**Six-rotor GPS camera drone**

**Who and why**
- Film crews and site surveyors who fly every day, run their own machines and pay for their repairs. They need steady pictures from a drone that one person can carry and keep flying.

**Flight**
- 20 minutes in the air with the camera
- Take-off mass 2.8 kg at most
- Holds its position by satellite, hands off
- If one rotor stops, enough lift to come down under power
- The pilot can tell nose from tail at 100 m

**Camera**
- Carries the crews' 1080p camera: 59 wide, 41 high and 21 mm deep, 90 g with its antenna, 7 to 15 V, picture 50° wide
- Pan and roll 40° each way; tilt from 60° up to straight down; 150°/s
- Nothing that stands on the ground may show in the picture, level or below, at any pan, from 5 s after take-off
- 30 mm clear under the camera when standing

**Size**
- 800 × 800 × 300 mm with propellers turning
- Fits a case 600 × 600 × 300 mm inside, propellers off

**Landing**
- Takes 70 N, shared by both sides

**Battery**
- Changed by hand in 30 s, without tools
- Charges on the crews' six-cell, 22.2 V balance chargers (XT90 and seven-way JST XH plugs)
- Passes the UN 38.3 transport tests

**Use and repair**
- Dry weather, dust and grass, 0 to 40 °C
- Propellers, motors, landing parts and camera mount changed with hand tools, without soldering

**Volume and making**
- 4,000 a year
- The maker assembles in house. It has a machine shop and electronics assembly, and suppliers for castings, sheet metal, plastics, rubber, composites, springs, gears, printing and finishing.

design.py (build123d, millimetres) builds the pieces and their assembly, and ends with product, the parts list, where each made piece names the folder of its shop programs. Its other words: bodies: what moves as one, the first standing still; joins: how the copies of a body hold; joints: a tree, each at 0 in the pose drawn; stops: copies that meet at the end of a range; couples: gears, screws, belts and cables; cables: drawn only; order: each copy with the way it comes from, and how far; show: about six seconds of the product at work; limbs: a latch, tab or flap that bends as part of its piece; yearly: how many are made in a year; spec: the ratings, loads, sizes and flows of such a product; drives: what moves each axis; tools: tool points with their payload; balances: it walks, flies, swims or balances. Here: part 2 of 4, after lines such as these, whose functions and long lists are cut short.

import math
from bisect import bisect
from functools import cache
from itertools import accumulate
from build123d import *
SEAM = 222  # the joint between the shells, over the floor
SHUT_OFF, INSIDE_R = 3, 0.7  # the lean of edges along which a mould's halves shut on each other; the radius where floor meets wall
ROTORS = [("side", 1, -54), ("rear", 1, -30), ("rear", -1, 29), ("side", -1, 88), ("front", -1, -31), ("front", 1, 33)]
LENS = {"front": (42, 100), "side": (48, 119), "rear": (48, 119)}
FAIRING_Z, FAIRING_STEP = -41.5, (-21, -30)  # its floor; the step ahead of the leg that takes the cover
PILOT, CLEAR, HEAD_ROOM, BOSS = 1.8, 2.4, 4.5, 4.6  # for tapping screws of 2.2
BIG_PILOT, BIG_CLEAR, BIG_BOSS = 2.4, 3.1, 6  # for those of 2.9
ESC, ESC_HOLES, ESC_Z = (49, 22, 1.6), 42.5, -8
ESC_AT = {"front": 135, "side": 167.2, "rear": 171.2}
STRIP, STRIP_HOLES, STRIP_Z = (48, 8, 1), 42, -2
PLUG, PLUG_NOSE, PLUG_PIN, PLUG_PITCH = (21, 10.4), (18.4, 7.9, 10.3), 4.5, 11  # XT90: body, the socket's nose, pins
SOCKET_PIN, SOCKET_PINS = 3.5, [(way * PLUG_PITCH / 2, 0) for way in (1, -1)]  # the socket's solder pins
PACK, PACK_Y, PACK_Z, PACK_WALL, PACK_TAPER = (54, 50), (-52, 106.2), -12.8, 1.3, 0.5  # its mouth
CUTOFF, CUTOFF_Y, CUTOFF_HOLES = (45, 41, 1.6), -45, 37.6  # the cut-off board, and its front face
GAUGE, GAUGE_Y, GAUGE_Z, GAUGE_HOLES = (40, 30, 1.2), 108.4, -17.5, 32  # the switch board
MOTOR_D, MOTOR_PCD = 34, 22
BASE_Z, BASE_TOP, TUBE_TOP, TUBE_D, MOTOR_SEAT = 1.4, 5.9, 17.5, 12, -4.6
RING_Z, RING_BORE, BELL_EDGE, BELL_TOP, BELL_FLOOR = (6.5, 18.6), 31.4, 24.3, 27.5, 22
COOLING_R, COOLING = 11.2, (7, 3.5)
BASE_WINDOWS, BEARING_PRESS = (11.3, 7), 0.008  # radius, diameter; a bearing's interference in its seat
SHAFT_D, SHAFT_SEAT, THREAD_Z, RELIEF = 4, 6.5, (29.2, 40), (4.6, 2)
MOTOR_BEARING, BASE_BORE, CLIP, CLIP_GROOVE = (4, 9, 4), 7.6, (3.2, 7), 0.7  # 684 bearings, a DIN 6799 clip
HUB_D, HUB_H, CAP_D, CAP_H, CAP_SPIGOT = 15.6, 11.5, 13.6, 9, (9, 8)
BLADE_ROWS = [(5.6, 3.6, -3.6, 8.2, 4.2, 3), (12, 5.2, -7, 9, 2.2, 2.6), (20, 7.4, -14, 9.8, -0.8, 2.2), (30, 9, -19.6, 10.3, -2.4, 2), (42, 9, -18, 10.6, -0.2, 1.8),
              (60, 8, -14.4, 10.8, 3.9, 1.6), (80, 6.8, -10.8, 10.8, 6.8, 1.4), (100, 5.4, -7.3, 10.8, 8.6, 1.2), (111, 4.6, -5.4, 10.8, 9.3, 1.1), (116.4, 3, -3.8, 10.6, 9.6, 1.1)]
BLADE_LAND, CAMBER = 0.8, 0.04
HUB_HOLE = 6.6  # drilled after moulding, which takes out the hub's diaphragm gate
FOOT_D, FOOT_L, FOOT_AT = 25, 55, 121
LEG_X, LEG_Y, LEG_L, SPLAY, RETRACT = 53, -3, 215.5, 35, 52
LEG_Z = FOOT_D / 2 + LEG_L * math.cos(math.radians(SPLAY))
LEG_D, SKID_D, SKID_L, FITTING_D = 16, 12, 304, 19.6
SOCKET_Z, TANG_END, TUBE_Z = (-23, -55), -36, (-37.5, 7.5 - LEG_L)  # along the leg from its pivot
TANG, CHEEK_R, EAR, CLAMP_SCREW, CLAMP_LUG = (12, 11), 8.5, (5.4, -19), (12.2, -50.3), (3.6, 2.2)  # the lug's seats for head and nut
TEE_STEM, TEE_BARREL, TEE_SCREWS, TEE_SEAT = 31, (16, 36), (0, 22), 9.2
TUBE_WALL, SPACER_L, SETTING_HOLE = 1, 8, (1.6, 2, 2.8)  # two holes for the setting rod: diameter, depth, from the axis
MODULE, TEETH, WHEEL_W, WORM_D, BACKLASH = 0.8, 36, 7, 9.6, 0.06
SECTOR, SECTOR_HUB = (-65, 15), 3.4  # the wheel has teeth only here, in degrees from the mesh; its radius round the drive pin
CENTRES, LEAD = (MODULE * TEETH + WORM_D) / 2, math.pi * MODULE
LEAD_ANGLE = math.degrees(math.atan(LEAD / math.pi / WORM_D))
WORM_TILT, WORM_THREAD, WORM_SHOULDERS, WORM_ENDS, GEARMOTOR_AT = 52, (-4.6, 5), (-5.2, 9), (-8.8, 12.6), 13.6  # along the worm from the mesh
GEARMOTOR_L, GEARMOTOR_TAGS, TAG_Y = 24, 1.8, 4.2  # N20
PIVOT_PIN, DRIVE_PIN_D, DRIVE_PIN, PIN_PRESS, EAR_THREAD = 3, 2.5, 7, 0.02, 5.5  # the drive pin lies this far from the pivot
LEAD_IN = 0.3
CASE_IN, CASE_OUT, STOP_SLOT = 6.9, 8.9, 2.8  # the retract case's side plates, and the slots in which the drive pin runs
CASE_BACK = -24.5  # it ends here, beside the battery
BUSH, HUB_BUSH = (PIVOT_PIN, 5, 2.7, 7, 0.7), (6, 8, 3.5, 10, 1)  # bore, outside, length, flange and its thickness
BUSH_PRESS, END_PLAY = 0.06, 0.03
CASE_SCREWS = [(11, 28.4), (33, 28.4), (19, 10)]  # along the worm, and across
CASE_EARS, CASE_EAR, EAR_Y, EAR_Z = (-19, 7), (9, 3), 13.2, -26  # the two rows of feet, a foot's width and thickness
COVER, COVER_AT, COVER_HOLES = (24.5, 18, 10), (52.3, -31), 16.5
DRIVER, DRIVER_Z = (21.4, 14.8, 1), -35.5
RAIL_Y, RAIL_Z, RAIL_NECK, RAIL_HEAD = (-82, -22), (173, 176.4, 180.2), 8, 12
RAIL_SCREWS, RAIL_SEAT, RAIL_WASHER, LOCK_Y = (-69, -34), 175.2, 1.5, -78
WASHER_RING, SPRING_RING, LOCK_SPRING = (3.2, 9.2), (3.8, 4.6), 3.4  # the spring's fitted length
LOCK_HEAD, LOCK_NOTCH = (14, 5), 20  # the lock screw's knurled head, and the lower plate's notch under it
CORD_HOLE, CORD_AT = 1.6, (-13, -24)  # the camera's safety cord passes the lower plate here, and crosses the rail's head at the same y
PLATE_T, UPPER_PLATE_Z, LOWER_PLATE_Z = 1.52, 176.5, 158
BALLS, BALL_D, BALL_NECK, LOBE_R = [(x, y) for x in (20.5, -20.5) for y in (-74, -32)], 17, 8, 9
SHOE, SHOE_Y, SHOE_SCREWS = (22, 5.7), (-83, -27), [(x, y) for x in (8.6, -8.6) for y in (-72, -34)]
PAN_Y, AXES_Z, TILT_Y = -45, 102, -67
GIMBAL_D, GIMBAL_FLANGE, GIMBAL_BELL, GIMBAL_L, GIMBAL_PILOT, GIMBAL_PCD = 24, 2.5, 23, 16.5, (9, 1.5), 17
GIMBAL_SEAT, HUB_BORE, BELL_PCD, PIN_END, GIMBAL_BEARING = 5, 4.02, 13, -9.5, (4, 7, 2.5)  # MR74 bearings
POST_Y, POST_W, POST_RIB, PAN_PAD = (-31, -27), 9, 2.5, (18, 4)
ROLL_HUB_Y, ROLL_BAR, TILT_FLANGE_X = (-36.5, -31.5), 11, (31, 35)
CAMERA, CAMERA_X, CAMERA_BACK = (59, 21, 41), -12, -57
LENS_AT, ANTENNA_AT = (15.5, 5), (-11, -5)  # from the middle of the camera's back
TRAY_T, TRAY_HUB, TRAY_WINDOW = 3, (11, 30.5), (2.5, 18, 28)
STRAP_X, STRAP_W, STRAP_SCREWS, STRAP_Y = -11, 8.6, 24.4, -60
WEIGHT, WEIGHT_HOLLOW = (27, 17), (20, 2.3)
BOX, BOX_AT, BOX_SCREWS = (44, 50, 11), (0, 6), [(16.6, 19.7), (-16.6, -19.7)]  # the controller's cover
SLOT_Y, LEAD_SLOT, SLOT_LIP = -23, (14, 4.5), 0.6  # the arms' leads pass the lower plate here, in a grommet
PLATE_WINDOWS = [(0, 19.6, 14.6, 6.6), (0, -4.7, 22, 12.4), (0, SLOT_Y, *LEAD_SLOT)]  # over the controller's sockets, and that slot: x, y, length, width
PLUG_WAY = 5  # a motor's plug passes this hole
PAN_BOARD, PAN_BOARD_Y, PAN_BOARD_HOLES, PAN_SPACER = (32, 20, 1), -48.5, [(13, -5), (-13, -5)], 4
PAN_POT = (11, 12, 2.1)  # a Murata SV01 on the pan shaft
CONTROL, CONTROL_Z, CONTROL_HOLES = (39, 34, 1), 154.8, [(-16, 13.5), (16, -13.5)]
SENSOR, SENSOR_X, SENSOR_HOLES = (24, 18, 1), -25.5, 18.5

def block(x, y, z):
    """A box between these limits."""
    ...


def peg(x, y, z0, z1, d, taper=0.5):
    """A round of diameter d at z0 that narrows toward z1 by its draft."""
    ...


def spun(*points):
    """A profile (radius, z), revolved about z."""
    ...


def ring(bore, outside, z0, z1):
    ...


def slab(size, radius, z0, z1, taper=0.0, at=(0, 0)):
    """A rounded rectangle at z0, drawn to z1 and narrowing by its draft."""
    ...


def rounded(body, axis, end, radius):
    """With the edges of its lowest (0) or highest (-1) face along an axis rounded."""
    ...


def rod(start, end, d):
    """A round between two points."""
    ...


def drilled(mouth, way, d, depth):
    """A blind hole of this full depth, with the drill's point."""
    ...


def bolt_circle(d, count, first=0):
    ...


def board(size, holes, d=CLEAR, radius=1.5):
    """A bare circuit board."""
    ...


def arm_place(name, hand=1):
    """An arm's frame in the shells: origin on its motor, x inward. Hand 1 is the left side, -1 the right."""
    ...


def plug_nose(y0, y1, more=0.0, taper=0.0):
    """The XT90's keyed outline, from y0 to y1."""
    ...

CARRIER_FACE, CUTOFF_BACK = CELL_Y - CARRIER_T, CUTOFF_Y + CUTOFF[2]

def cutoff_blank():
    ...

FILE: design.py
def make_cutoff_board():
    with BuildPart() as pcb:
        add(cutoff_blank())
        add([peg(x, y, 0, CUTOFF[2], SOCKET_PIN + 0.1, 0) for x, y in SOCKET_PINS], mode=Mode.SUBTRACT)
    return pcb.part


def make_battery_socket():
    """XT90 board socket: its nose stands out of the sleeve's front, and its flange lies behind the sleeve's floor."""
    tip = -PLUG_NOSE[2]
    with BuildPart() as socket:
        add([block((-PLUG[0] / 2, PLUG[0] / 2), (0, CUTOFF_Y - PACK_Y[0]), (-PLUG[1] / 2, PLUG[1] / 2)), block((-12, 12), (PACK_WALL, PACK_WALL + 2), (-6.5, 6.5))])
        add([plug_nose(0, tip + 0.6), plug_nose(tip + 0.6, tip, 0, 45)])
        add([rod((x, 0, 0), (x, CUTOFF_BACK + 1.5 - PACK_Y[0], 0), SOCKET_PIN) for x, _ in SOCKET_PINS])
        add([rod((x, tip, 0), (x, 0, 0), PLUG_PIN + 0.1) for x, _ in SOCKET_PINS], mode=Mode.SUBTRACT)
    return socket.part


def make_battery_board():
    return board(GAUGE, [(GAUGE_HOLES / 2, 0), (-GAUGE_HOLES / 2, 0)])


def make_slide_switch():
    with BuildPart() as switch:
        add([block((-6, 6), (-5, 0), (-2.6, 2.6)), block((0.5, 4.3), (0, 5), (-1.5, 1.5))])
    return switch.part


# ================================================================ Motors and propellers
def motor_base_profile():
    """Flange, and the tube for two 684 bearings and the stator, which stops on its step."""
    r, t, bore, wide = MOTOR_D / 2, TUBE_D / 2, (MOTOR_BEARING[1] - BEARING_PRESS) / 2, MOTOR_BEARING[2]
    return [(bore + 0.3, BASE_Z), (r - 0.3, BASE_Z), (r, BASE_Z + 0.3), (r, BASE_TOP - 0.3), (r - 0.3, BASE_TOP), (t + 0.8, BASE_TOP), (t + 0.8, 8), (t, 8), (t, TUBE_TOP - 0.3), (t - 0.3, TUBE_TOP),
            (bore + 0.3, TUBE_TOP), (bore, TUBE_TOP - 0.3), (bore, TUBE_TOP - wide), (BASE_BORE / 2, TUBE_TOP - wide), (BASE_BORE / 2, BASE_Z + wide), (bore, BASE_Z + wide), (bore, BASE_Z + 0.3)]


def make_motor_base():
    with BuildPart() as base:
        add(spun(*motor_base_profile()))
        with Locations(*[(x, y, BASE_TOP) for x, y in bolt_circle(MOTOR_PCD, 4, 45)]):
            Hole(1.5)
        with Locations(*[(x, y, BASE_TOP) for x, y in bolt_circle(2 * BASE_WINDOWS[0], 4)]):  # for air, and one for the leads
            Hole(BASE_WINDOWS[1] / 2)
    return base.part


def motor_bell_profile():
    r, spigot, seat, low = MOTOR_D / 2, RING_BORE / 2 + 0.04, SHAFT_SEAT / 2, RING_Z[1] - 2
    return [(seat + 0.3, BELL_FLOOR), (14.8, BELL_FLOOR), (14.8, low), (spigot - 0.3, low), (spigot, low + 0.3), (spigot, RING_Z[1]), (r, RING_Z[1]), (r, BELL_EDGE - 0.4), (r - 0.5, BELL_EDGE + 0.1),
            (7.2, BELL_TOP - 0.4), (6.8, BELL_TOP), (seat, BELL_TOP), (seat, BELL_FLOOR + 0.3)]


def make_motor_bell():
    with BuildPart() as bell:
        add(spun(*motor_bell_profile()))
        for d, first in zip(COOLING, (0, 45)):
            with Locations(*[(x, y, BELL_TOP) for x, y in bolt_circle(2 * COOLING_R, 4, first)]):
                Hole(d / 2)
    return bell.part


def flux_ring_profile():
    r, bore, (low, high) = MOTOR_D / 2, RING_BORE / 2, RING_Z
    return [(bore, low), (r, low), (r, high - 0.2), (r - 0.2, high), (bore + 0.3, high), (bore, high - 0.3)]


def make_flux_ring():
    return spun(*flux_ring_profile())


CLIP_Z = BASE_Z - 0.9


def motor_shaft_profile():
    """From the clip's groove through the bearings to the bell's seat and the propeller's M6 thread."""
    r, seat, (start, tip), end = SHAFT_D / 2 - 0.003, SHAFT_SEAT / 2 + 0.02, THREAD_Z, CLIP_Z - 1.2
    groove, neck, shoulder = CLIP[0] / 2, RELIEF[0] / 2, start - RELIEF[1]
    return [(0, end), (r - 0.3, end), (r, end + 0.3), (r, CLIP_Z), (groove, CLIP_Z), (groove, CLIP_Z + CLIP_GROOVE), (r, CLIP_Z + CLIP_GROOVE), (r, TUBE_TOP), (2.7, TUBE_TOP), (2.7, BELL_FLOOR - 1.2),
            (3.9, BELL_FLOOR - 1.2), (3.9, BELL_FLOOR), (seat, BELL_FLOOR), (seat, shoulder - 0.5), (3, shoulder), (neck, shoulder), (neck, start), (3, start), (3, tip - 0.7), (neck, tip), (0, tip)]


def make_motor_shaft():
    return spun(*motor_shaft_profile())


def stator(outside, bore, iron, coils, teeth=12):
    """A wound stator: a back ring, teeth with shoes, and a coil on each."""
    r, back = outside / 2, bore / 2 + outside / 22
    wide = 2 * (back + 0.6) * math.tan(math.pi / teeth) - 0.3
    with BuildPart() as wound:
        with BuildSketch(Plane.XY.offset(iron[0])):
            Circle(r)
            Circle(r - outside / 35, mode=Mode.SUBTRACT)
            with PolarLocations(r, teeth, 180 / teeth):
                Rectangle(3, outside / 20, mode=Mode.SUBTRACT)
            with PolarLocations((r + back) / 2 - 0.3, teeth):
                Rectangle(r - back, wide / 2)
            Circle(back)
            Circle(bore / 2, mode=Mode.SUBTRACT)
        extrude(amount=iron[1] - iron[0])
        with BuildSketch(Plane.XY.offset(coils[0])):
            with PolarLocations((r + back) / 2 - 0.3, teeth):
                Trapezoid(wide * 1.45, r - back - 1.8, 80, rotation=90)
        extrude(amount=coils[1] - coils[0])
    return wound.part


def magnets(outside, bore, z0, z1, poles=14):
    """A set of arc magnets on a thin locating band."""
    with BuildPart() as rotor:
        with BuildSketch(Plane.XY.offset(z0)):
            Circle(outside / 2)
            Circle(bore / 2, mode=Mode.SUBTRACT)
            with PolarLocations(bore / 2 - 1, poles):
                Rectangle(outside - bore + 1.2, outside / 24, mode=Mode.SUBTRACT)
        extrude(amount=z1 - z0)
    return rotor.part


def make_motor_stator():
    return stator(28, TUBE_D + 0.04, (8, 16), (6.4, 18))


def make_motor_magnets():
    return magnets(RING_BORE - 0.04, 28.6, 7.4, RING_Z[1] - 2)


def blade_line(row, hand, offset):
    """Points of a blade's section from leading to trailing edge: its middle (0), its back (1) or its face (-1)."""
    r, lead, trail, high, low, thick = row
    points = []
    for u in (0, 0.1, 0.3, 0.55, 0.8, 1):
        swell = math.sin(math.pi * u ** 0.65) if u < 1 else 0
        z = high + (low - high) * u + CAMBER * (lead - trail) * 4 * u * (1 - u) + offset * (BLADE_LAND + (thick - BLADE_LAND) * swell) / 2
        points.append(Vector(r, hand * (lead + (trail - lead) * u), z))
    return points


def blade_curve(points):
    return Edge.make_spline(points, parameters=[abs(p.Y - points[0].Y) / abs(points[-1].Y - points[0].Y) for p in points])


def propeller(hand):
    """Two blades of 4.3 inch pitch on a barrel hub; hand 1 turns anticlockwise."""
    sections = []
    for row in BLADE_ROWS:
        back, face = blade_line(row, hand, 1), blade_line(row, hand, -1)
        sections.append(Face(Wire([blade_curve(back), Edge.make_line(back[-1], face[-1]), blade_curve(face), Edge.make_line(face[0], back[0])])))
    with BuildPart() as blade:
        loft(sections)
    r = HUB_D / 2
    with BuildPart() as prop:
        with BuildSketch(Plane.XZ):
            with BuildLine():
                Polyline((r - 0.8, HUB_H), (0, HUB_H), (0, 0), (r - 0.8, 0))
                ThreePointArc((r - 0.8, 0), (r, HUB_H / 2), (r - 0.8, HUB_H))
            make_face()
        revolve(axis=Axis.Z)
        with PolarLocations(0, 2):
            add(blade.part)
        add([peg(0, 0, HUB_H, 0, HUB_HOLE, 0), peg(0, 0, HUB_H, HUB_H - CAP_SPIGOT[1] - 0.3, CAP_SPIGOT[0] + 0.04)], mode=Mode.SUBTRACT)
    return prop.part


def make_anticlockwise_propeller():
    return propeller(1)


def make_clockwise_propeller():
    return propeller(-1)


CAP_THREAD, CAP_DRILL = 10.5, 13  # depths


def cap_profile():
    """Up to the dome's foot."""
    r, (spigot, length) = CAP_D / 2, CAP_SPIGOT
    return [(0, -length), (spigot / 2 - 0.4, -length), (spigot / 2, 0.4 - length), (spigot / 2, 0), (r, 0), (r, CAP_H - r)]


def make_propeller_cap():
    """A dome nut, M6, whose knurled spigot is pressed into the hub."""
    r, length = CAP_D / 2, CAP_SPIGOT[1]
    with BuildPart() as cap:
        with BuildSketch(Plane.XZ):
            with BuildLine():
                Polyline((0, CAP_H), *cap_profile())
                CenterArc((0, CAP_H - r), r, 0, 90)
            make_face()
        revolve(axis=Axis.Z)
        add([drilled((0, 0, -length), (0, 0, 1), 5, CAP_DRILL), peg(0, 0, -length, CAP_THREAD - length, 6, 0)], mode=Mode.SUBTRACT)
    return cap.part


# ================================================================ Retracts and legs
WORM_FRAME = Location((0, 0), WORM_TILT) * Pos(0, CENTRES)  # in the case: x along the worm, from the mesh
CASE_BOSSES = [tuple((Location((0, 0), WORM_TILT) * Pos(a, b)).position)[:2] for a, b in CASE_SCREWS]
EAR_LEVEL = SEAM + EAR_Z - LEG_Z


def retract_case(hole):
    """Half the case round gear motor and worm."""
    near, far = WORM_SHOULDERS[0] - END_PLAY - BUSH[4], WORM_SHOULDERS[1] + END_PLAY + HUB_BUSH[4]  # the walls behind the bushes' flanges
    start, end, width = near - 3.5, GEARMOTOR_AT + GEARMOTOR_L + GEARMOTOR_TAGS, 15
    with BuildSketch() as housing:
        with Locations(WORM_FRAME * Pos((start + end) / 2, 0)):
            RectangleRounded(end - start, width, 2)
        split(bisect_by=Plane.YZ.offset(CASE_BACK))
    with BuildSketch() as bosses:
        with Locations(*[Location((0, 0), WORM_TILT) * Pos(a, b + math.copysign(1.5, CENTRES - b)) for a, b in CASE_SCREWS]):
            SlotCenterToCenter(3, 5.4, rotation=90)
    play = math.degrees((STOP_SLOT - DRIVE_PIN_D) / 2 / DRIVE_PIN) - 0.1
    stop_arc = Edge.make_three_point_arc(*[bolt_circle(2 * DRIVE_PIN, 1, SPLAY - 90 + turn)[0] for turn in (play, RETRACT / 2, RETRACT - play)])
    with BuildSketch() as web:
        Circle(5.6)
        with Locations(stop_arc @ 0, stop_arc @ 0.5, stop_arc @ 1):
            Circle(STOP_SLOT / 2 + 2)
        with Locations((CASE_EARS[1], EAR_LEVEL + CASE_EAR[1] / 2), *[tuple((WORM_FRAME * Pos(a, -2)).position)[:2] for a in (start + 5.4, CASE_SCREWS[2][0])]):
            Circle(CASE_EAR[0] / 2 + 0.5)
        make_hull()
    with BuildPart() as case:
        for outline in (housing, bosses):
            extrude(outline.sketch, amount=CASE_OUT, taper=0.6)
        mirror(about=Plane.XY.offset(CASE_OUT / 2), mode=Mode.REPLACE)  # widest at its outer face
        add(peg(0, 0, 0, CASE_IN, MODULE * (TEETH + 4), 1), mode=Mode.SUBTRACT)
        extrude(Pos(0, 0, CASE_IN) * web.sketch, amount=(CASE_OUT - CASE_IN))
        with Locations(WORM_FRAME):
            add(slab((far - near, 2 * WORM_TIP + 0.8), 0, 0, CASE_IN - 0.5, 0.5, ((far + near) / 2, 0)), mode=Mode.SUBTRACT)
            add(slab((GEARMOTOR_L + 0.3, 10.3), 0, 0, 6.1, 0.6, (GEARMOTOR_AT + GEARMOTOR_L / 2, 0)), mode=Mode.SUBTRACT)
            add(slab((6, 6), 0, 0, 5.6, 1, (end, 0)), mode=Mode.SUBTRACT)  # open for the motor's rear boss, tags and leads
            add([rod((start - 1, 0, 0), (0, 0, 0), BUSH[1]), rod((0, 0, 0), (GEARMOTOR_AT, 0, 0), HUB_BUSH[1])], mode=Mode.SUBTRACT)
        for x in CASE_EARS:  # slotted feet
            with BuildSketch(Plane.XZ.offset(-EAR_LEVEL)):
                with Locations((x, CASE_OUT - 0.3)):
                    Rectangle(CASE_EAR[0], 8, align=(Align.CENTER, Align.MIN))
                with Locations((x, (EAR_Y + 3))):
                    SlotCenterToCenter(6, BIG_CLEAR, rotation=90, mode=Mode.SUBTRACT)
            extrude(amount=-CASE_EAR[1])
        with BuildSketch(Plane.XY.offset(CASE_IN)):  # its ends stop the leg, down and up
            SlotArc(stop_arc, STOP_SLOT)
        extrude(amount=CASE_OUT - CASE_IN, mode=Mode.SUBTRACT)
        add([peg(0, 0, 0, 12, BUSH[1] - BUSH_PRESS, 0)] + [peg(x, y, 0, 12, hole, 0) for x, y in CASE_BOSSES], mode=Mode.SUBTRACT)
    return case.part


def make_retract_lid():
    return retract_case(CLEAR)


def make_retract_case():
    with BuildPart() as case:
        add(retract_case(PILOT).mirror(Plane.XY))
    return case.part


def make_gear_motor():
    """N20 gear motor: the front face at z = 0."""
    with BuildPart() as motor:
        Box(10, 12, 9, align=(Align.CENTER, Align.CENTER, Align.MAX))
        add(peg(0, 0, -9, -GEARMOTOR_L, 12, 0) & block((-5, 5), (-6, 6), (-9, -GEARMOTOR_L)))
        add([peg(0, 0, 0, 0.7, 4, 0), peg(0, 0, -GEARMOTOR_L, -GEARMOTOR_L - 1.2, 5, 0)])
        add([slab((1.5, 0.3), 0, -GEARMOTOR_L, -GEARMOTOR_L - GEARMOTOR_TAGS, 0, (0, y)) for y in (TAG_Y, -TAG_Y)])
        add(peg(0, 0, 0.7, -4, 3.05, 0), mode=Mode.SUBTRACT)
    return motor.part


def make_gear_motor_shaft():
    with BuildPart() as shaft:
        add(peg(0, 0, -3.9, 10, 3, 0))
        add(block((1, 2), (-2, 2), (2, 10)), mode=Mode.SUBTRACT)
    return shaft.part


WORM_ROOT, WORM_TIP, WORM_GAP = WORM_D / 2 - 1.25 * MODULE, WORM_D / 2 + MODULE, 0.6  # the groove's width at its root
WORM_BORE, WORM_SET, WORM_NECK, WORM_JOURNAL = GEARMOTOR_AT - 10.5, WORM_SHOULDERS[1] - 2, WORM_ROOT - 0.1, HUB_BUSH[0] / 2 - 0.02
WORM_CHAMFER = WORM_TIP - WORM_NECK


def worm_profile():
    """A journal and a thrust shoulder at each end, so that the gear motor bears only torque. The thread's ends are chamfered to its root, so that it runs out blunt."""
    (start, end), (near, far), (tip, top), neck, r = WORM_THREAD, WORM_SHOULDERS, WORM_ENDS, WORM_NECK, BUSH[0] / 2 - 0.02
    return [(0, tip), (r - LEAD_IN, tip), (r, tip + LEAD_IN), (r, near), (neck, near), (neck, start), (WORM_TIP, start + WORM_CHAMFER), (WORM_TIP, end - WORM_CHAMFER), (neck, end), (neck, far),
            (WORM_JOURNAL, far), (WORM_JOURNAL, top - LEAD_IN), (WORM_JOURNAL - LEAD_IN, top), (0, top)]


def make_worm():
    """One start, right-handed, under 5 degrees of lead, so that it locks itself.."""
    flank = (WORM_TIP + 0.2 - WORM_ROOT) * math.tan(math.radians(20))
    with BuildPart() as turn:
        with BuildSketch(Plane.XZ):
            Polygon((WORM_ROOT, -WORM_GAP / 2), (WORM_TIP + 0.2, -WORM_GAP / 2 - flank), (WORM_TIP + 0.2, WORM_GAP / 2 + flank), (WORM_ROOT, WORM_GAP / 2), align=None)
        sweep(path=Edge.make_helix(LEAD, LEAD, WORM_D / 2), is_frenet=True)
    with BuildPart() as worm:
        add(spun(*worm_profile()))
        for k in range(-3, 3):
            add(Pos(0, 0, k * LEAD) * turn.part, mode=Mode.SUBTRACT)
        add([drilled((0, 0, WORM_ENDS[1]), (0, 0, -1), 3.02, WORM_ENDS[1] - WORM_BORE), rod((0, 0, WORM_SET), (5, 0, WORM_SET), 2)], mode=Mode.SUBTRACT)
    return worm.part


WHEEL_PIN = bolt_circle(2 * DRIVE_PIN, 1, SPLAY - 90 - (WORM_TILT + 90))[0]  # the wheel's x points at the worm


def lead_in(mouth, way, d):
    """The chamfer at a hole's mouth."""
    return Solid.make_cone(d / 2 + LEAD_IN, d / 2 - 0.1, LEAD_IN + 0.1, Plane(mouth, z_dir=way))


def wheel_blank():
    """A sector on a hub that holds both pins."""
    tip = MODULE * (TEETH / 2 + 1)
    with BuildPart() as blank:
        with BuildSketch():
            with BuildLine():
                arc = CenterArc((0, 0), tip, SECTOR[0], SECTOR[1] - SECTOR[0])
                hub = CenterArc(WHEEL_PIN, SECTOR_HUB, 80, 150)
                Line(arc @ 1, hub @ 0)
                Line(hub @ 1, arc @ 0)
            make_face()
        extrude(amount=WHEEL_W / 2, both=True)
        for (x, y), d in (((0, 0), PIVOT_PIN), (WHEEL_PIN, DRIVE_PIN_D)):
            add([peg(x, y, -WHEEL_W, WHEEL_W, d, 0), lead_in((x, y, WHEEL_W / 2), (0, 0, -1), d)], mode=Mode.SUBTRACT)
    return blank.part


def make_worm_wheel():
    """Involute teeth that lean by the worm's lead angle.."""
    pitch = MODULE * TEETH / 2
    base, root, tip = pitch * math.cos(math.radians(20)), pitch - 1.25 * MODULE, pitch + MODULE + 0.05
    involute = lambda r: math.tan(a := math.acos(min(base / r, 1))) - a
    half = lambda r: (LEAD / 2 - BACKLASH) / 2 / pitch + involute(pitch) - involute(r)
    at = lambda r, a: (r * math.cos(a), r * math.sin(a))
    twist = math.degrees(WHEEL_W * math.tan(math.radians(LEAD_ANGLE)) / pitch)
    with BuildSketch() as teeth:
        with BuildLine():
            for k in range(TEETH):
                a = 2 * math.pi * k / TEETH
                ThreePointArc(*[at(r, a - half(r)) for r in (root, pitch, tip)])
                Line(at(tip, a - half(tip)), at(tip, a + half(tip)))
                ThreePointArc(*[at(r, a + half(r)) for r in (tip, pitch, root)])
                Line(at(root, a + half(root)), at(root, a + 2 * math.pi / TEETH - half(root)))
        make_face()
    with BuildPart() as wheel:
        loft([Location((0, 0, way * WHEEL_W / 2), way * twist / 2) * teeth.face() for way in (-1, 1)], ruled=True)
        add(wheel_blank(), mode=Mode.INTERSECT)
    return wheel.part


FORK_END, FORK_W = -11, WHEEL_W + 0.1

def make_trunnion():
    """A fork round the worm wheel, with a tang for the leg's socket; the leg runs down -z."""
    with BuildPart() as fork:
        with BuildSketch(Plane.XZ):
            Circle(CHEEK_R)
            Rectangle(TANG[0], -TANG_END, align=(Align.CENTER, Align.MAX))
            with Locations(EAR):
                Circle(2.6)
            fillet(vertices().filter_by(lambda v: -23 < v.Y < -1), 2.4)
            chamfer(vertices().group_by(Axis.Y)[0], 0.6)
            Circle((PIVOT_PIN - PIN_PRESS) / 2, mode=Mode.SUBTRACT)
            with Locations((0, -DRIVE_PIN)):
                Circle((DRIVE_PIN_D - PIN_PRESS) / 2, mode=Mode.SUBTRACT)
        extrude(amount=TANG[1] / 2, both=True)
        add([lead_in((0, -TANG[1] / 2, z), (0, 1, 0), d) for z, d in ((0, PIVOT_PIN), (-DRIVE_PIN, DRIVE_PIN_D))], mode=Mode.SUBTRACT)
        mouth = Vector(EAR[0], -TANG[1] / 2, EAR[1])
        add([drilled(mouth, (0, 1, 0), 1.6, EAR_THREAD + 0.8), rod(mouth, mouth + (0, EAR_THREAD, 0), 2)], mode=Mode.SUBTRACT)
        with BuildSketch(Plane.YZ):
            SlotCenterToCenter(-2 * FORK_END, FORK_W, rotation=90)
        extrude(amount=12, both=True, mode=Mode.SUBTRACT)
    return fork.part


def socket_bores():
    """The pocket for the tang, and the tube's bore with its slit."""
    bottom = SOCKET_Z[1]
    return slab((TANG[0] + 0.15, TANG[1] + 0.15), 0, TANG_END, EAR[1] + 4, -0.5), peg(0, 0, TUBE_Z[0], bottom, LEG_D + 0.04, 0) + block((0, 20), (-0.5, 0.5), (bottom, TUBE_Z[0] - 3))


def make_leg_socket():
    top, bottom = SOCKET_Z
    with BuildPart() as socket:
        add(peg(0, 0, top, bottom, FITTING_D, 0))
        with BuildSketch(Plane.XZ):
            with Locations((CLAMP_SCREW[0] - 3, CLAMP_SCREW[1])):
                SlotCenterToCenter(6, 7.6)
        extrude(amount=CLAMP_LUG[0], both=True, taper=2)
        with BuildSketch(Plane.XZ.offset(-CLAMP_LUG[1])):  # the nut's pocket
            with Locations(CLAMP_SCREW):
                RegularPolygon(2.53, 6, major_radius=False, rotation=30)
        extrude(amount=-3, mode=Mode.SUBTRACT)
        with BuildSketch(Plane.XZ.offset(TANG[1] / 2)):
            with Locations(EAR):
                Circle(2.7)
            Polygon((0, top - 1), (6, top - 1), (6, EAR[1]), (2.9, EAR[1] + 0.7), align=None)
        extrude(amount=1.8)
        add(list(socket_bores()), mode=Mode.SUBTRACT)
        add([rod((CLAMP_SCREW[0], -5, CLAMP_SCREW[1]), (CLAMP_SCREW[0], 5, CLAMP_SCREW[1]), 2.7), rod((EAR[0], -9, EAR[1]), (EAR[0], 0, EAR[1]), 2.2)], mode=Mode.SUBTRACT)
    return socket.part


def tee_bores():
    return peg(0, 0, TUBE_Z[1] + LEG_L, TEE_STEM, LEG_D + 0.12, 0), rod((0, -TEE_BARREL[1] / 2, 0), (0, TEE_BARREL[1] / 2, 0), SKID_D + 0.12)


def make_t_joint():
    """Skid along y, leg up z; a screw through each tube, with its nut on the inner side."""
    with BuildPart() as tee:
        Cylinder(TEE_BARREL[0] / 2, TEE_BARREL[1], rotation=(90, 0, 0))
        chamfer(edges().filter_by(GeomType.CIRCLE), 0.5)
        add(peg(0, 0, 0, TEE_STEM, FITTING_D, 0))
        Sphere(FITTING_D / 2, arc_size2=0, align=None)
        for z in TEE_SCREWS:
            with BuildSketch(Plane.YZ):
                with Locations((0, z)):
                    Circle(3.7)
            extrude(amount=TEE_SEAT + 1.6, both=True, taper=2)
        add(list(tee_bores()), mode=Mode.SUBTRACT)
        with BuildSketch(Plane.YZ.offset(7.4)):  # the pockets that core the crossing out
            with GridLocations(8.4, 9, 2, 2):
                RectangleRounded(2.4, 2.6, 0.6)
        extrude(amount=4, mode=Mode.SUBTRACT)
        for z in TEE_SCREWS:
            add([rod((-12, 0, z), (12, 0, z), 2.2), rod((TEE_SEAT, 0, z), (12, 0, z), 4.2)], mode=Mode.SUBTRACT)
            with BuildSketch(Plane.YZ.offset(-TEE_SEAT)):
                with Locations((0, z)):
                    RegularPolygon(2.03, 6, major_radius=False)
            extrude(amount=-3, mode=Mode.SUBTRACT)
    return tee.part


def make_leg_tube():
    with BuildPart() as tube:
        add(ring(LEG_D - 2 * TUBE_WALL, LEG_D, *TUBE_Z[::-1]))
        add(rod((-9, 0, TEE_SCREWS[1] - LEG_L), (9, 0, TEE_SCREWS[1] - LEG_L), 2.2), mode=Mode.SUBTRACT)
    return tube.part


def make_skid_tube():
    with BuildPart() as tube:
        add(ring(SKID_D - 2 * TUBE_WALL, SKID_D, -SKID_L / 2, SKID_L / 2))
        add(rod((-9, 0, 0), (9, 0, 0), 2.2), mode=Mode.SUBTRACT)
    return tube.part


def spacer_profile(tube):
    r, half = tube / 2 - TUBE_WALL - 0.04, SPACER_L / 2
    return [(0, -half), (r - 0.5, -half), (r, 0.5 - half), (r, half - 0.5), (r - 0.5, half), (0, half)]


def spacer(tube):
    """It fills a tube under the T-joint's screw, which would crush it. A rod with two pegs sets it in the bare tube, where it is glued on a pin through the cross holes.."""
    d, depth, y = SETTING_HOLE
    with BuildPart() as plug:
        add(spun(*spacer_profile(tube)))
        add([drilled((0, way * y, -SPACER_L / 2), (0, 0, 1), d, depth) for way in (1, -1)], mode=Mode.SUBTRACT)
        add(rod((-9, 0, 0), (9, 0, 0), 2.2), mode=Mode.SUBTRACT)
    return plug.part


def make_leg_spacer():
    return spacer(LEG_D)


def make_skid_spacer():
    return spacer(SKID_D)


def make_foot():
    """A foam sleeve with three grooves, tight on the skid."""
    r, bore = FOOT_D / 2, SKID_D / 2 - 0.2
    with BuildPart() as foot:
        with BuildSketch(Plane.XZ):
            with Locations(((r + bore) / 2, 0)):
                Rectangle(r - bore, FOOT_L)
            fillet(vertices().group_by(Axis.X)[-1], 3)
            with Locations(*[(r, k * FOOT_L / 4) for k in (-1, 0, 1)]):
                SlotOverall(3.6, 2, mode=Mode.SUBTRACT)
        revolve(axis=Axis.Z)
    return foot.part


def make_skid_plug():
    r, shank = SKID_D / 2, SKID_D / 2 - 0.9
    with BuildPart() as plug:
        with BuildSketch(Plane.XZ):
            Polygon((0, 1), (2.6, 1), (2.9, -9), (shank - 0.6, -9), (shank, -8), (shank, 0), (r, 0), (r - 0.2, 6), (0, 6), align=None)
            fillet(vertices().group_by(Axis.Y)[-1].sort_by(Axis.X)[-1], 4)
        revolve(axis=Axis.Z)
    return plug.part


COVER_SEAT = DRIVER_Z - FAIRING_STEP[1] - 1.1


def make_retract_cover():
    """Hangs under the fairing's step, and carries the leg's driver board on the two wells of its screws."""
    holes = [(COVER_HOLES / 2, 0), (-COVER_HOLES / 2, 0)]
    with BuildPart() as cover:
        add(slab(COVER, 4, 0, -COVER[2], 1))
        fillet(faces().sort_by(Axis.Z)[0].edges(), 2)
        add(rounded(slab((COVER[0] - 2.4, COVER[1] - 2.4), 2.8, 0, 1.3 - COVER[2], 1), Axis.Z, 0, INSIDE_R), mode=Mode.SUBTRACT)
        add([peg(x, y, COVER_SEAT + 1.1, 1.2 - COVER[2], 6.6, -1) for x, y in holes])
        add([peg(x, y, COVER_SEAT, -COVER[2], HEAD_ROOM, -1) for x, y in holes], mode=Mode.SUBTRACT)
        add([peg(x, y, 0, -COVER[2], CLEAR, 0) for x, y in holes], mode=Mode.SUBTRACT)
    return cover.part


def make_retract_driver():
    return board(DRIVER, [(COVER_HOLES / 2, 0), (-COVER_HOLES / 2, 0)], radius=2.8)


# ================================================================ Gimbal
def make_gimbal_rail():
    """A T section under the belly, with a channel for its screws' heads."""
    low, step, top = RAIL_Z
    with BuildPart() as rail:
        with BuildSketch(Plane.XZ.offset(-RAIL_Y[0])):
            with Locations((0, low)):
                Rectangle(RAIL_HEAD, step - low, align=(Align.CENTER, Align.MIN))
                Rectangle(RAIL_NECK, top - low, align=(Align.CENTER, Align.MIN))
        extrude(amount=RAIL_Y[0] - RAIL_Y[1])
        with BuildSketch(Plane.XY.offset(low)):
            with Locations((0, sum(RAIL_SCREWS) / 2)):
                SlotCenterToCenter(RAIL_SCREWS[1] - RAIL_SCREWS[0] + 3, 6.6, rotation=90)
        extrude(amount=RAIL_SEAT - low, mode=Mode.SUBTRACT)
        add([peg(0, y, low, top, 3.4, 0) for y in RAIL_SCREWS] + [peg(0, LOCK_Y, low, top, 3, 0)], mode=Mode.SUBTRACT)
        add(rod((-RAIL_HEAD, CORD_AT[1], (low + step) / 2), (RAIL_HEAD, CORD_AT[1], (low + step) / 2), CORD_HOLE), mode=Mode.SUBTRACT)
    return rail.part


def make_rail_washer():
    return ring(*WASHER_RING, 0, RAIL_WASHER)


def damper_outline():
    """Four lobes for the balls, on a waisted plate."""
    (x, front), (_, back) = BALLS[:2]
    with BuildSketch() as plate:
        with Locations((0, (front + back) / 2)):
            Rectangle(2 * x + 2, back - front + 11)
        with Locations(*BALLS):
            Circle(LOBE_R)
        fillet(vertices().filter_by(lambda v: abs(abs(v.X) - x - 1) < 0.01 or abs(abs(v.Y - (front + back) / 2) - (back - front + 11) / 2) < 0.01), 6)
    return plate.sketch


def upper_plate_flat():
    with BuildSketch() as flat:
        add(damper_outline())
        with Locations((0, RAIL_Y[0] + 2)):
            RectangleRounded(18, 12, 3)
        with Locations((0, RAIL_Y[0])):  # slides on the rail's neck, and stops on its end
            Rectangle(RAIL_NECK + 0.3, 80, align=(Align.CENTER, Align.MIN), mode=Mode.SUBTRACT)
        with Locations(*BALLS):
            Circle(BALL_NECK / 2, mode=Mode.SUBTRACT)
        with Locations(*SHOE_SCREWS):
            Circle(1.1, mode=Mode.SUBTRACT)
    return flat.sketch


def make_upper_damper_plate():
    with BuildPart() as plate:
        extrude(upper_plate_flat(), amount=PLATE_T)
    return plate.part


MOTOR_HOLES, BELL_HOLES = bolt_circle(GIMBAL_PCD, 3, 90), bolt_circle(BELL_PCD, 2)
LEAD_HOLE = (0, -GIMBAL_PCD / 2)  # between two screws, for the motor's leads


def lower_plate_flat():
    with BuildSketch() as flat:
        add(damper_outline())
        with Locations((BOX_AT[0], BOX_AT[1] - 6)):
            RectangleRounded(BOX[0], BOX[1] + 12, 4)
        with Locations(*BALLS):
            Circle(BALL_NECK / 2, mode=Mode.SUBTRACT)
        with Locations((0, PAN_Y)):
            Circle(GIMBAL_PILOT[0] / 2 + 0.1, mode=Mode.SUBTRACT)
            with Locations(*[(x, -y) for x, y in MOTOR_HOLES]):
                Circle(1.1, mode=Mode.SUBTRACT)
            with Locations((0, -LEAD_HOLE[1])):
                Circle(PLUG_WAY / 2, mode=Mode.SUBTRACT)
        with Locations(*[(x, y + PAN_BOARD_Y) for x, y in PAN_BOARD_HOLES]):
            Circle(1.1, mode=Mode.SUBTRACT)
        with Locations((0, LOCK_Y - 2)):  # a way to the lock screw
            SlotCenterToCenter(10, LOCK_NOTCH, rotation=90, mode=Mode.SUBTRACT)
        with Locations(CORD_AT):
            Circle(CORD_HOLE / 2, mode=Mode.SUBTRACT)
        with Locations(BOX_AT):
            with Locations(*BOX_SCREWS):
                Circle(CLEAR / 2, mode=Mode.SUBTRACT)
        for x, y, length, width in PLATE_WINDOWS:
            with Locations((x, y)):
                RectangleRounded(length, width, 2, mode=Mode.SUBTRACT)
    return flat.sketch


def make_lower_damper_plate():
    with BuildPart() as plate:
        extrude(lower_plate_flat(), amount=PLATE_T)
    return plate.part


SHOE_CHANNEL = (RAIL_HEAD + 0.2, RAIL_Z[0] - 0.1)  # its width, and its floor


def make_rail_shoe():
    """A channel under the upper plate, round the rail's head."""
    with BuildPart() as shoe:
        add(block((-SHOE[0] / 2, SHOE[0] / 2), SHOE_Y, (UPPER_PLATE_Z - SHOE[1], UPPER_PLATE_Z)))
        add(block((-SHOE_CHANNEL[0] / 2, SHOE_CHANNEL[0] / 2), SHOE_Y, (SHOE_CHANNEL[1], UPPER_PLATE_Z)), mode=Mode.SUBTRACT)
        with Locations(*[(x, y, UPPER_PLATE_Z) for x, y in SHOE_SCREWS]):
            Hole(1)
        with Locations((0, LOCK_Y, UPPER_PLATE_Z)):
            Hole(1.7)
    return shoe.part


def make_lock_screw():
    """A knurled head, with a socket for a key of 2.5."""
    r, high = LOCK_HEAD[0] / 2, LOCK_HEAD[1]
    with BuildPart() as screw:
        add(spun((0, -12), (1.1, -12), (1.5, -11.6), (1.5, 0), (r - 0.3, 0), (r, 0.3), (r, high - 0.3), (r - 0.3, high), (0, high)))
        with BuildSketch(Plane.XY.offset(high)):
            RegularPolygon(1.25, 6, major_radius=False)
        extrude(amount=-2.5, mode=Mode.SUBTRACT)
    return screw.part


def make_lock_spring():
    return ring(*SPRING_RING, 0, LOCK_SPRING)


def make_damper():
    """A hollow rubber ball whose necks are pulled through the plates."""
    gap, neck, r = (UPPER_PLATE_Z - LOWER_PLATE_Z - PLATE_T) / 2, BALL_NECK / 2, BALL_D / 2
    with BuildPart() as ball:
        with BuildSketch(Plane.XZ):
            with BuildLine():
                Polyline((5.6, gap), (neck, gap), (neck, gap + PLATE_T), (6, gap + PLATE_T), (5.6, gap + PLATE_T + 1.4), (2.4, gap + PLATE_T + 1.4), (2.4, gap - 1.4), (4, gap - 1.8))
                mirror(about=Plane.XZ)
                ThreePointArc((5.6, gap), (r, 0), (5.6, -gap))
                ThreePointArc((4, gap - 1.8), (r - 2, 0), (4, 1.8 - gap))
            make_face()
        revolve(axis=Axis.Z)
    return ball.part


def make_gimbal_cover():
    """A tray under the lower plate's tail, for the controller."""
    board_z = CONTROL_Z - LOWER_PLATE_Z
    with BuildPart() as cover:
        add(slab(BOX, 4, 0, -BOX[2], 1.5))
        add(rounded(slab((BOX[0] - 2.6, BOX[1] - 2.6), 2.7, 0, 1.3 - BOX[2], 1.5), Axis.Z, 0, INSIDE_R), mode=Mode.SUBTRACT)
        add([peg(x, y, z, 1.3 - BOX[2], BOSS, -1) for places, z in ((BOX_SCREWS, 0), (CONTROL_HOLES, board_z)) for x, y in places])
        add([peg(x, y, z, z - 6.2, PILOT + 0.04) for places, z in ((BOX_SCREWS, 0), (CONTROL_HOLES, board_z)) for x, y in places], mode=Mode.SUBTRACT)
    return cover.part


def make_gimbal_controller():
    return board(CONTROL, CONTROL_HOLES)


GIMBAL_TUBE = 11.5


def gimbal_base_profile():
    """A flange with its pilot, and the tube for two MR74 bearings and the stator."""
    r, t, low = GIMBAL_D / 2, GIMBAL_PILOT[0] / 2, -GIMBAL_PILOT[1]
    bore, wide = (GIMBAL_BEARING[1] - BEARING_PRESS) / 2, GIMBAL_BEARING[2]
    return [(bore + 0.2, low), (t - 0.32, low), (t - 0.02, low + 0.3), (t - 0.02, 0), (r, 0), (r, GIMBAL_FLANGE - 0.3), (r - 0.3, GIMBAL_FLANGE), (t + 0.6, GIMBAL_FLANGE), (t + 0.6, 5.5), (t, 5.5),
            (t, GIMBAL_TUBE - 0.3), (t - 0.3, GIMBAL_TUBE), (bore + 0.2, GIMBAL_TUBE), (bore, GIMBAL_TUBE - 0.2), (bore, GIMBAL_TUBE - wide), (bore - 0.5, GIMBAL_TUBE - wide),
            (bore - 0.5, low + wide), (bore, low + wide), (bore, low + 0.2)]


def make_gimbal_motor_base():
    with BuildPart() as base:
        add(spun(*gimbal_base_profile()))
        with Locations(*[(x, y, GIMBAL_FLANGE) for x, y in MOTOR_HOLES]):
            Hole(1)
        with Locations((*LEAD_HOLE, GIMBAL_FLANGE)):
            Hole(1.5)
    return base.part


GIMBAL_FLOOR, GIMBAL_BORE = 13.5, 21.2


def gimbal_bell_profile():
    r, spigot, seat, low = GIMBAL_BELL / 2, GIMBAL_BORE / 2 + 0.03, GIMBAL_SEAT / 2, GIMBAL_FLOOR - 2
    return [(seat + 0.2, GIMBAL_FLOOR), (spigot - 1, GIMBAL_FLOOR), (spigot - 1, low), (spigot - 0.3, low), (spigot, low + 0.3), (spigot, GIMBAL_FLOOR), (r, GIMBAL_FLOOR), (r, GIMBAL_L - 0.5),
            (r - 0.5, GIMBAL_L), (seat, GIMBAL_L), (seat, GIMBAL_FLOOR + 0.2)]


def gimbal_ring_profile():
    r, bore, low = GIMBAL_BELL / 2, GIMBAL_BORE / 2, GIMBAL_FLANGE + 0.5
    return [(bore, low), (r, low), (r, GIMBAL_FLOOR - 0.2), (r - 0.2, GIMBAL_FLOOR), (bore + 0.3, GIMBAL_FLOOR), (bore, GIMBAL_FLOOR - 0.3)]


def make_gimbal_flux_ring():
    """The magnets' back iron: 0.9 thick, it carries half a pole's flux at about 1.6 T."""
    return spun(*gimbal_ring_profile())


def make_gimbal_bell():
    with BuildPart() as bell:
        add(spun(*gimbal_bell_profile()))
        with Locations(*[(x, y, GIMBAL_L) for x, y in BELL_HOLES]):
            Hole(1)
    return bell.part


GIMBAL_CLIP_Z, PIN_FLAT = -GIMBAL_PILOT[1] - 0.9, (1.5, -5)


def gimbal_shaft_profile():
    r, seat, groove = SHAFT_D / 2 - 0.003, GIMBAL_SEAT / 2 + 0.018, CLIP[0] / 2
    return [(0, PIN_END), (r - 0.3, PIN_END), (r, PIN_END + 0.3), (r, GIMBAL_CLIP_Z), (groove, GIMBAL_CLIP_Z), (groove, GIMBAL_CLIP_Z + CLIP_GROOVE), (r, GIMBAL_CLIP_Z + CLIP_GROOVE), (r, GIMBAL_TUBE), (2.45, GIMBAL_TUBE),
            (2.45, GIMBAL_FLOOR - 1), (3.2, GIMBAL_FLOOR - 1), (3.2, GIMBAL_FLOOR), (seat, GIMBAL_FLOOR), (seat, GIMBAL_L - 0.3), (seat - 0.3, GIMBAL_L), (0, GIMBAL_L)]


def make_gimbal_shaft():
    """Pressed into the bell; its flat takes the next link's set screw, or turns the pan sensor."""
    with BuildPart() as shaft:
        add(spun(*gimbal_shaft_profile()))
        add(block((-3, 3), (PIN_FLAT[0], 3), (PIN_END, PIN_FLAT[1])), mode=Mode.SUBTRACT)
    return shaft.part


def make_gimbal_stator():
    return stator(18, GIMBAL_PILOT[0] + 0.04, (5.5, 10.5), (4, 12))


def make_gimbal_magnets():
    return magnets(GIMBAL_BORE - 0.04, 18.5, 4.8, 11.2)


def make_pan_sensor_board():
    with BuildPart() as pcb:
        add(board(PAN_BOARD, PAN_BOARD_HOLES, 2.2, 3))
        add(peg(0, PAN_Y - PAN_BOARD_Y, 0, PAN_BOARD[2], SHAFT_D + 1, 0), mode=Mode.SUBTRACT)
    return pcb.part


def pan_rotor_profile(more):
    return [(0, 0), (3 + more, 0), (3 + more, 0.6 - more), (4 + more, 0.6 - more), (4 + more, 1.5 + more), (3 + more, 1.5 + more), (3 + more, PAN_POT[2]), (0, PAN_POT[2])]


def make_pan_sensor():
    with BuildPart() as case:
        add(slab(PAN_POT, 2, 0, PAN_POT[2]))
        add(spun(*pan_rotor_profile(0.05)), mode=Mode.SUBTRACT)
    return case.part


def make_pan_sensor_rotor():
    """Its hole has the shaft's flat."""
    with BuildPart() as rotor:
        add(spun(*pan_rotor_profile(0)))
        add(peg(0, 0, 0, PAN_POT[2], SHAFT_D + 0.03, 0) - block((-3, 3), (-PIN_FLAT[0] - 0.02, -3), (0, PAN_POT[2])), mode=Mode.SUBTRACT)
    return rotor.part


PAN_TOP = LOWER_PLATE_Z - GIMBAL_L
PAN_MOTOR = Plane((0, PAN_Y, LOWER_PLATE_Z), x_dir=(1, 0, 0), z_dir=(0, 0, -1)).location
ROLL_MOTOR = Plane((0, POST_Y[1], AXES_Z), x_dir=(-1, 0, 0), z_dir=(0, 1, 0)).location
TILT_MOTOR = Plane((TILT_FLANGE_X[1], TILT_Y, AXES_Z), x_dir=(0, 1, 0), z_dir=(1, 0, 0)).location
FLANGE_SINK = 1.7  # the roll motor's screws lie this deep in the flange, for the roll arm to pass


def motor_seat(motor):
    """The holes in an arm's flange, 4 thick, for a motor's pilot, screws and leads."""
    holes = [peg(0, 0, 0, -4, GIMBAL_PILOT[0], 0), peg(*LEAD_HOLE, 0, -4, PLUG_WAY, 0)]
    return [motor * hole for hole in holes + [peg(x, y, 0, -4, 2.2, 0) for x, y in MOTOR_HOLES]]


def make_pan_arm():
    """From a pad under the pan motor's bell, down to the roll motor's flange."""
    (front, back), (wide, thick) = POST_Y, PAN_PAD
    with BuildPart() as arm:
        with BuildSketch(Plane.XZ.offset(-back)):
            with Locations((0, AXES_Z)):
                Circle(GIMBAL_D / 2)
                Rectangle(POST_W, PAN_TOP - AXES_Z, align=(Align.CENTER, Align.MIN))
            fillet(vertices().filter_by(lambda v: AXES_Z + 5 < v.Y < PAN_TOP - 1), 4)
        extrude(amount=back - front)
        with BuildSketch(Plane.XZ.offset(-front)):  # a rib down the post's front
            with Locations((0, PAN_TOP)):
                Rectangle(POST_W, PAN_TOP - AXES_Z - GIMBAL_D / 2 - 4, align=(Align.CENTER, Align.MAX))
        extrude(amount=POST_RIB)
        with BuildSketch(Plane.XY.offset(PAN_TOP)):
            with Locations((0, PAN_Y)):
                Circle(wide / 2)
                Rectangle(POST_W, back - PAN_Y, align=(Align.CENTER, Align.MIN))
            fillet(vertices().filter_by(lambda v: PAN_Y + 5 < v.Y < back - 1), 4)
        extrude(amount=-thick)
        add(motor_seat(ROLL_MOTOR), mode=Mode.SUBTRACT)
        add([ROLL_MOTOR * peg(x, y, FLANGE_SINK - 4, -4, 4.3, 0) for x, y in MOTOR_HOLES], mode=Mode.SUBTRACT)
        add([peg(x, PAN_Y, PAN_TOP, PAN_TOP - thick, 2.2, 0) for x, _ in BELL_HOLES], mode=Mode.SUBTRACT)
    return arm.part


def make_roll_arm():
    """From a hub on the roll shaft, round the camera to the tilt motor's flange."""
    (front, back), (inner, outer) = ROLL_HUB_Y, TILT_FLANGE_X
    with BuildPart() as arm:
        with BuildSketch(Plane.XY.offset(AXES_Z)):
            Polygon((-5.5, back), (-5.5, front), (inner - 10, front), (inner, front - 10), (inner, TILT_Y), (outer, TILT_Y), (outer, back - 13), (outer - 13, back), align=None)
            fillet(vertices().filter_by(lambda v: v.X > 0 and v.Y > TILT_Y + 1), 4)
        extrude(amount=ROLL_BAR / 2, both=True)
        with BuildSketch(Plane.YZ.offset(inner)):
            with Locations((TILT_Y, AXES_Z)):
                Circle(GIMBAL_D / 2)
                Rectangle(GIMBAL_D / 2 + 3, ROLL_BAR, align=(Align.MIN, Align.CENTER))
            fillet(vertices().filter_by(lambda v: TILT_Y + 5 < v.X < TILT_Y + GIMBAL_D / 2 - 0.1), 4)
        extrude(amount=outer - inner)
        add(motor_seat(TILT_MOTOR), mode=Mode.SUBTRACT)
        add([rod((0, front, AXES_Z), (0, back, AXES_Z), HUB_BORE), peg(0, (front + back) / 2, AXES_Z, AXES_Z + ROLL_BAR, 2, 0)], mode=Mode.SUBTRACT)
    return arm.part


CAMERA_SIDE = CAMERA_X + CAMERA[0] / 2
TRAY_WALL, HUB_SET_X = CAMERA_SIDE + 2.5, TRAY_HUB[1] - 2.7


def make_camera_tray():
    """A back plate with two ledges and lugs for the strap, and a side wall with the hub for the tilt shaft."""
    half, back, wall = CAMERA[2] / 2, CAMERA_BACK + TRAY_T, TRAY_WALL
    with BuildPart() as tray:
        with BuildSketch(Plane.XZ.offset(-back)):
            with Locations(((CAMERA_SIDE - CAMERA[0] + wall) / 2, AXES_Z)):
                RectangleRounded(CAMERA[0] + 2.5, 2 * half + 3.2, 2)
            with Locations((STRAP_X, AXES_Z)):
                SlotCenterToCenter(2 * STRAP_SCREWS, 5.6, rotation=90)
            fillet(vertices().filter_by(lambda v: abs(abs(v.X - STRAP_X) - 2.8) < 0.01 and abs(abs(v.Y - AXES_Z) - half - 1.6) < 0.01), 1.7)
        extrude(amount=back - STRAP_Y)
        add(block((CAMERA_SIDE, wall), (STRAP_Y, TILT_Y - TRAY_HUB[0] / 2), (AXES_Z - 12, AXES_Z + 12)))
        add(rod((wall, TILT_Y, AXES_Z), (TRAY_HUB[1], TILT_Y, AXES_Z), TRAY_HUB[0]))
        with BuildSketch(Plane.XZ.offset(-CAMERA_BACK)):  # the camera's bed, open at the antenna's end
            with Locations((CAMERA_X - 5, AXES_Z)):
                RectangleRounded(CAMERA[0] + 10, 2 * half + 0.1, 1.7)
        extrude(amount=15, mode=Mode.SUBTRACT)
        with BuildSketch(Plane.XZ.offset(-back)):
            with Locations((TRAY_WINDOW[0], AXES_Z)):
                RectangleRounded(*TRAY_WINDOW[1:], 4.5)
            with Locations(*[(STRAP_X, AXES_Z + way * STRAP_SCREWS) for way in (1, -1)], *[(SENSOR_X + way * SENSOR_HOLES / 2, AXES_Z) for way in (1, -1)]):
                Circle(1)
        extrude(amount=back - STRAP_Y, mode=Mode.SUBTRACT)
        add([rod((CAMERA_SIDE, TILT_Y, AXES_Z), (TRAY_HUB[1], TILT_Y, AXES_Z), HUB_BORE), peg(HUB_SET_X, TILT_Y, AXES_Z, AXES_Z + 8, 2, 0)], mode=Mode.SUBTRACT)
    return tray.part


STRAP_T, STRAP_GAP = 1.5, 0.2  # its ears stand off the tray, so that the screws draw it onto the camera


def strap_outline(out):
    """The strap's inside (0) or outside (its thickness), across x; its legs spread by the draft."""
    half, front, ear = CAMERA[2] / 2 + 0.05 + out, CAMERA_BACK - CAMERA[1] - out, STRAP_Y - STRAP_GAP
    spread = (ear - front) * math.tan(math.radians(0.6))
    with BuildPart() as body:
        with BuildSketch(Plane.YZ.offset(STRAP_X)):
            Polygon((ear, AXES_Z + half + spread), (front, AXES_Z + half), (front, AXES_Z - half), (ear, AXES_Z - half - spread), align=None)
            fillet(vertices().group_by(Axis.X)[0], 1.7 + out)
        extrude(amount=STRAP_W, both=True)
    return body.part


def strap_edges():
    """The strap as seen from the front."""
    with BuildPart() as prism:
        with BuildSketch(Plane.XZ.offset(STRAP_GAP - STRAP_Y)):
            with Locations((STRAP_X, AXES_Z)):
                SlotOverall(2 * STRAP_SCREWS + 7, STRAP_W, rotation=90)
        extrude(amount=CAMERA[1], taper=SHUT_OFF)  # it widens toward its ears
    return prism.part


def make_camera_strap():
    ear = STRAP_Y - STRAP_GAP
    with BuildPart() as strap:
        add(strap_edges())
        add(strap_outline(STRAP_T) + block((-20, 0), (ear, ear - STRAP_T), (0, SEAM)), mode=Mode.INTERSECT)
        add(strap_outline(0), mode=Mode.SUBTRACT)
        add([rod((STRAP_X, ear, AXES_Z + way * STRAP_SCREWS), (STRAP_X, ear - STRAP_T, AXES_Z + way * STRAP_SCREWS), 2.2) for way in (1, -1)], mode=Mode.SUBTRACT)
    return strap.part


WEIGHT_SET = GIMBAL_L - 2


def counterweight_profile():
    r, bore, top = WEIGHT[0] / 2, GIMBAL_BELL / 2 + 0.03, GIMBAL_L + 3.5
    low, hollow, floor = top - WEIGHT[1], WEIGHT_HOLLOW[0] / 2, GIMBAL_L + WEIGHT_HOLLOW[1]
    return [(0, floor), (hollow, floor), (hollow, GIMBAL_L), (bore, GIMBAL_L), (bore, low + 0.3), (bore + 0.3, low), (r - 0.3, low), (r, low + 0.3), (r, top - 0.6), (r - 0.6, top), (0, top)]


def make_counterweight():
    with BuildPart() as cap:
        add(spun(*counterweight_profile()))
        add(rod((0, -10, WEIGHT_SET), (0, -15, WEIGHT_SET), 2), mode=Mode.SUBTRACT)  # its set screw
    return cap.part


def make_gimbal_sensor():
    return board(SENSOR, [(SENSOR_HOLES / 2, 0), (-SENSOR_HOLES / 2, 0)], 2.2)


def make_camera():
    """Its origin is the middle of its back; it looks along -y."""
    wide, deep, high = CAMERA
    with BuildPart() as camera:
        Box(wide, deep, high, align=(Align.CENTER, Align.MAX, Align.CENTER))
        fillet(edges(), 1.9)
        with BuildSketch(Plane.XZ.offset(deep - 2.6)):  # the front plate's seam
            Rectangle(wide + 2, high + 2)
            RectangleRounded(wide - 0.6, high - 0.6, 1.6, mode=Mode.SUBTRACT)
        extrude(amount=-0.5, mode=Mode.SUBTRACT)
        add(rod((-4.5, -deep, 11), (-4.5, 1 - deep, 11), 1.4), mode=Mode.SUBTRACT)  # the status light
        with BuildSketch(Plane.XZ.offset(deep)):  # microphone slots
            for x, length in ((-17, 8), (-13.6, 10), (-10.2, 8)):
                with Locations((x, -3)):
                    SlotOverall(length, 1.5, rotation=90)
        extrude(amount=-1, mode=Mode.SUBTRACT)
        add([ring(9, 11, high / 2 - 0.6, high / 2).moved(Pos(-16, -deep / 2))], mode=Mode.SUBTRACT)  # the shutter button's seam
        add([block((wide / 2 - 2, wide / 2), (-17.5, -15.5), (0, 12)), block((wide / 2 - 3, wide / 2), (-18, -14.5), (-12, -4))], mode=Mode.SUBTRACT)  # card slot, USB
        add(rod((-wide / 2, ANTENNA_AT[0], ANTENNA_AT[1]), (-wide / 2 - 6, ANTENNA_AT[0], ANTENNA_AT[1]), 6.35))  # SMA, 1/4-36
    return camera.part


def make_camera_lens():
    with BuildPart() as barrel:
        with BuildSketch(Plane.XZ):
            with BuildLine():
                Polyline((7, 14), (8.8, 14.2), (9.2, 15.5), (10.6, 15.5), (10.6, 11.5), (9.8, 11), (9.8, 8), (10.6, 7.5), (10.6, 0), (0, 0), (0, 15.6))
                RadiusArc((0, 15.6), (7, 14), 16)
            make_face()
        revolve(axis=Axis.Z)
        add(slab((21.4, 21.4), 1.5, 0, 3))  # its square foot
    return barrel.part


def make_antenna():
    """The mushroom's radome on its SMA nut."""
    with BuildPart() as antenna:
        with BuildSketch(Plane.XZ):
            with BuildLine():
                Polyline((10, 4.5), (4.2, 3.5), (4.2, 0), (3.175, 0), (3.175, 5), (0, 5), (0, 22.5), (6, 22.5))
                ThreePointArc((6, 22.5), (13.6, 19.9), (17.5, 14.5))
                Polyline((17.5, 14.5), (18, 14.5), (18, 11), (17.5, 11))
                ThreePointArc((17.5, 11), (15, 6.8), (10, 4.5))
            make_face()
        revolve(axis=Axis.Z)
    return antenna.part


# ================================================================ Standard parts
def screw(d, length, head, high, dome, socket, point=0.0):
    """Head on z = 0, shank down; socket: the key's size, or 0 for a cross recess."""
    tip = [(0, -length), (0.2, -length), (d / 2, point - length)] if point else [(0, -length), (0.38 * d, -length), (d / 2, 0.12 * d - length)]
    with BuildPart() as part:
        add(spun(*tip, (d / 2, 0), (head / 2, 0), (head / 2, high * (1 - dome)), (head * (0.5 - dome / 8), high * (1 - dome / 2.6)), (head * (0.5 - dome / 3), high), (0, high)))
        with BuildSketch(Plane.XY.offset(high)):
            if socket:
                RegularPolygon(socket / 2, 6, major_radius=False)
            else:
                Rectangle(0.52 * head, 0.5)
                Rectangle(0.5, 0.52 * head)
        extrude(amount=-0.55 * high, mode=Mode.SUBTRACT)
    return part.part


def make_tapping_screw(length):
    return screw(2.2, length, 4.2, 1.83, 0.5, 0, 1.76)


def make_big_tapping_screw(length):
    return screw(2.9, length, 5.5, 2.41, 0.5, 0, 2.32)


def make_pan_screw(length):
    return screw(2, length, 4, 1.6, 0.6, 0)


def make_button_screw(length):
    return screw(3, length, 5.7, 1.65, 0.85, 2)


def make_cap_screw(d, length):
    return screw(d, length, {2: 3.8, 2.5: 4.5}[d], d, 0.1, d - 0.5)


def make_set_screw(length):
    with BuildPart() as part:
        add(spun((0, -length), (0.75, -length), (1, 0.25 - length), (1, 0), (0, 0)))
        with BuildSketch():
            RegularPolygon(0.45, 6, major_radius=False)
        extrude(amount=-0.8, mode=Mode.SUBTRACT)
    return part.part


def make_nut(d):
    with BuildPart() as nut:
        with BuildSketch():
            RegularPolygon(d, 6, major_radius=False)
            Circle(d / 2, mode=Mode.SUBTRACT)
        extrude(amount=0.8 * d)
    return nut.part


def make_dowel(d, length):
    return spun((0, 0), (0.4 * d, 0), (d / 2, d / 10), (d / 2, length - d / 10), (0.4 * d, length), (0, length))


def make_e_clip(groove, outside):
    with BuildPart() as clip:
        with BuildSketch():
            Circle(outside / 2)
            Circle(groove / 2, mode=Mode.SUBTRACT)
            Rectangle(outside, 0.85 * groove, align=(Align.MIN, Align.CENTER), mode=Mode.SUBTRACT)
        extrude(amount=0.6)
    return clip.part


def make_grommet(bore, hole, length):
    """A rubber sleeve with a lip below z = 0."""
    return spun((bore / 2, -0.5), (hole / 2 + 0.4, -0.5), (hole / 2 + 0.4, 0), (hole / 2 + 0.05, 0), (hole / 2 + 0.05, length), (bore / 2, length))


def make_slot_grommet():
    """A rubber lining, with a lip on each face of the plate."""
    layer = lambda out, z0, z1: slab([size + 2 * out for size in LEAD_SLOT], 2 + out, z0, z1)
    with BuildPart() as grommet:
        add([layer(SLOT_LIP, -SLOT_LIP, 0), layer(0, 0, PLATE_T), layer(SLOT_LIP, PLATE_T, PLATE_T + SLOT_LIP)])
        add(layer(-SLOT_LIP, -SLOT_LIP, PLATE_T + SLOT_LIP), mode=Mode.SUBTRACT)
    return grommet.part


def make_flanged_bush(bore, outside, length, flange, thick):
    return spun((bore / 2 + 0.01, 0), (flange / 2, 0), (flange / 2, thick), (outside / 2, thick), (outside / 2, length), (bore / 2 + 0.01, length))


# ================================================================ Places
AIR = Pos(0, 0, SEAM)
FLIP = Rot(180, 0, 0)
PODS = [AIR * arm_place(name, hand) for name, hand, _ in ROTORS]
LONG, SHORT = PODS[:4], PODS[4:]
BLADES = [Location((pod.position.X, pod.position.Y, SEAM + BELL_TOP), (0, 0, blade)) for pod, (_, _, blade) in zip(PODS, ROTORS)]
ESCS = [pod * Pos(ESC_AT[name], 0, ESC_Z) for pod, (name, _, _) in zip(PODS, ROTORS)]
STRIPS = [pod * Pos(sum(LENS[name]) / 2, 0, STRIP_Z) for pod, (name, _, _) in zip(PODS, ROTORS)]
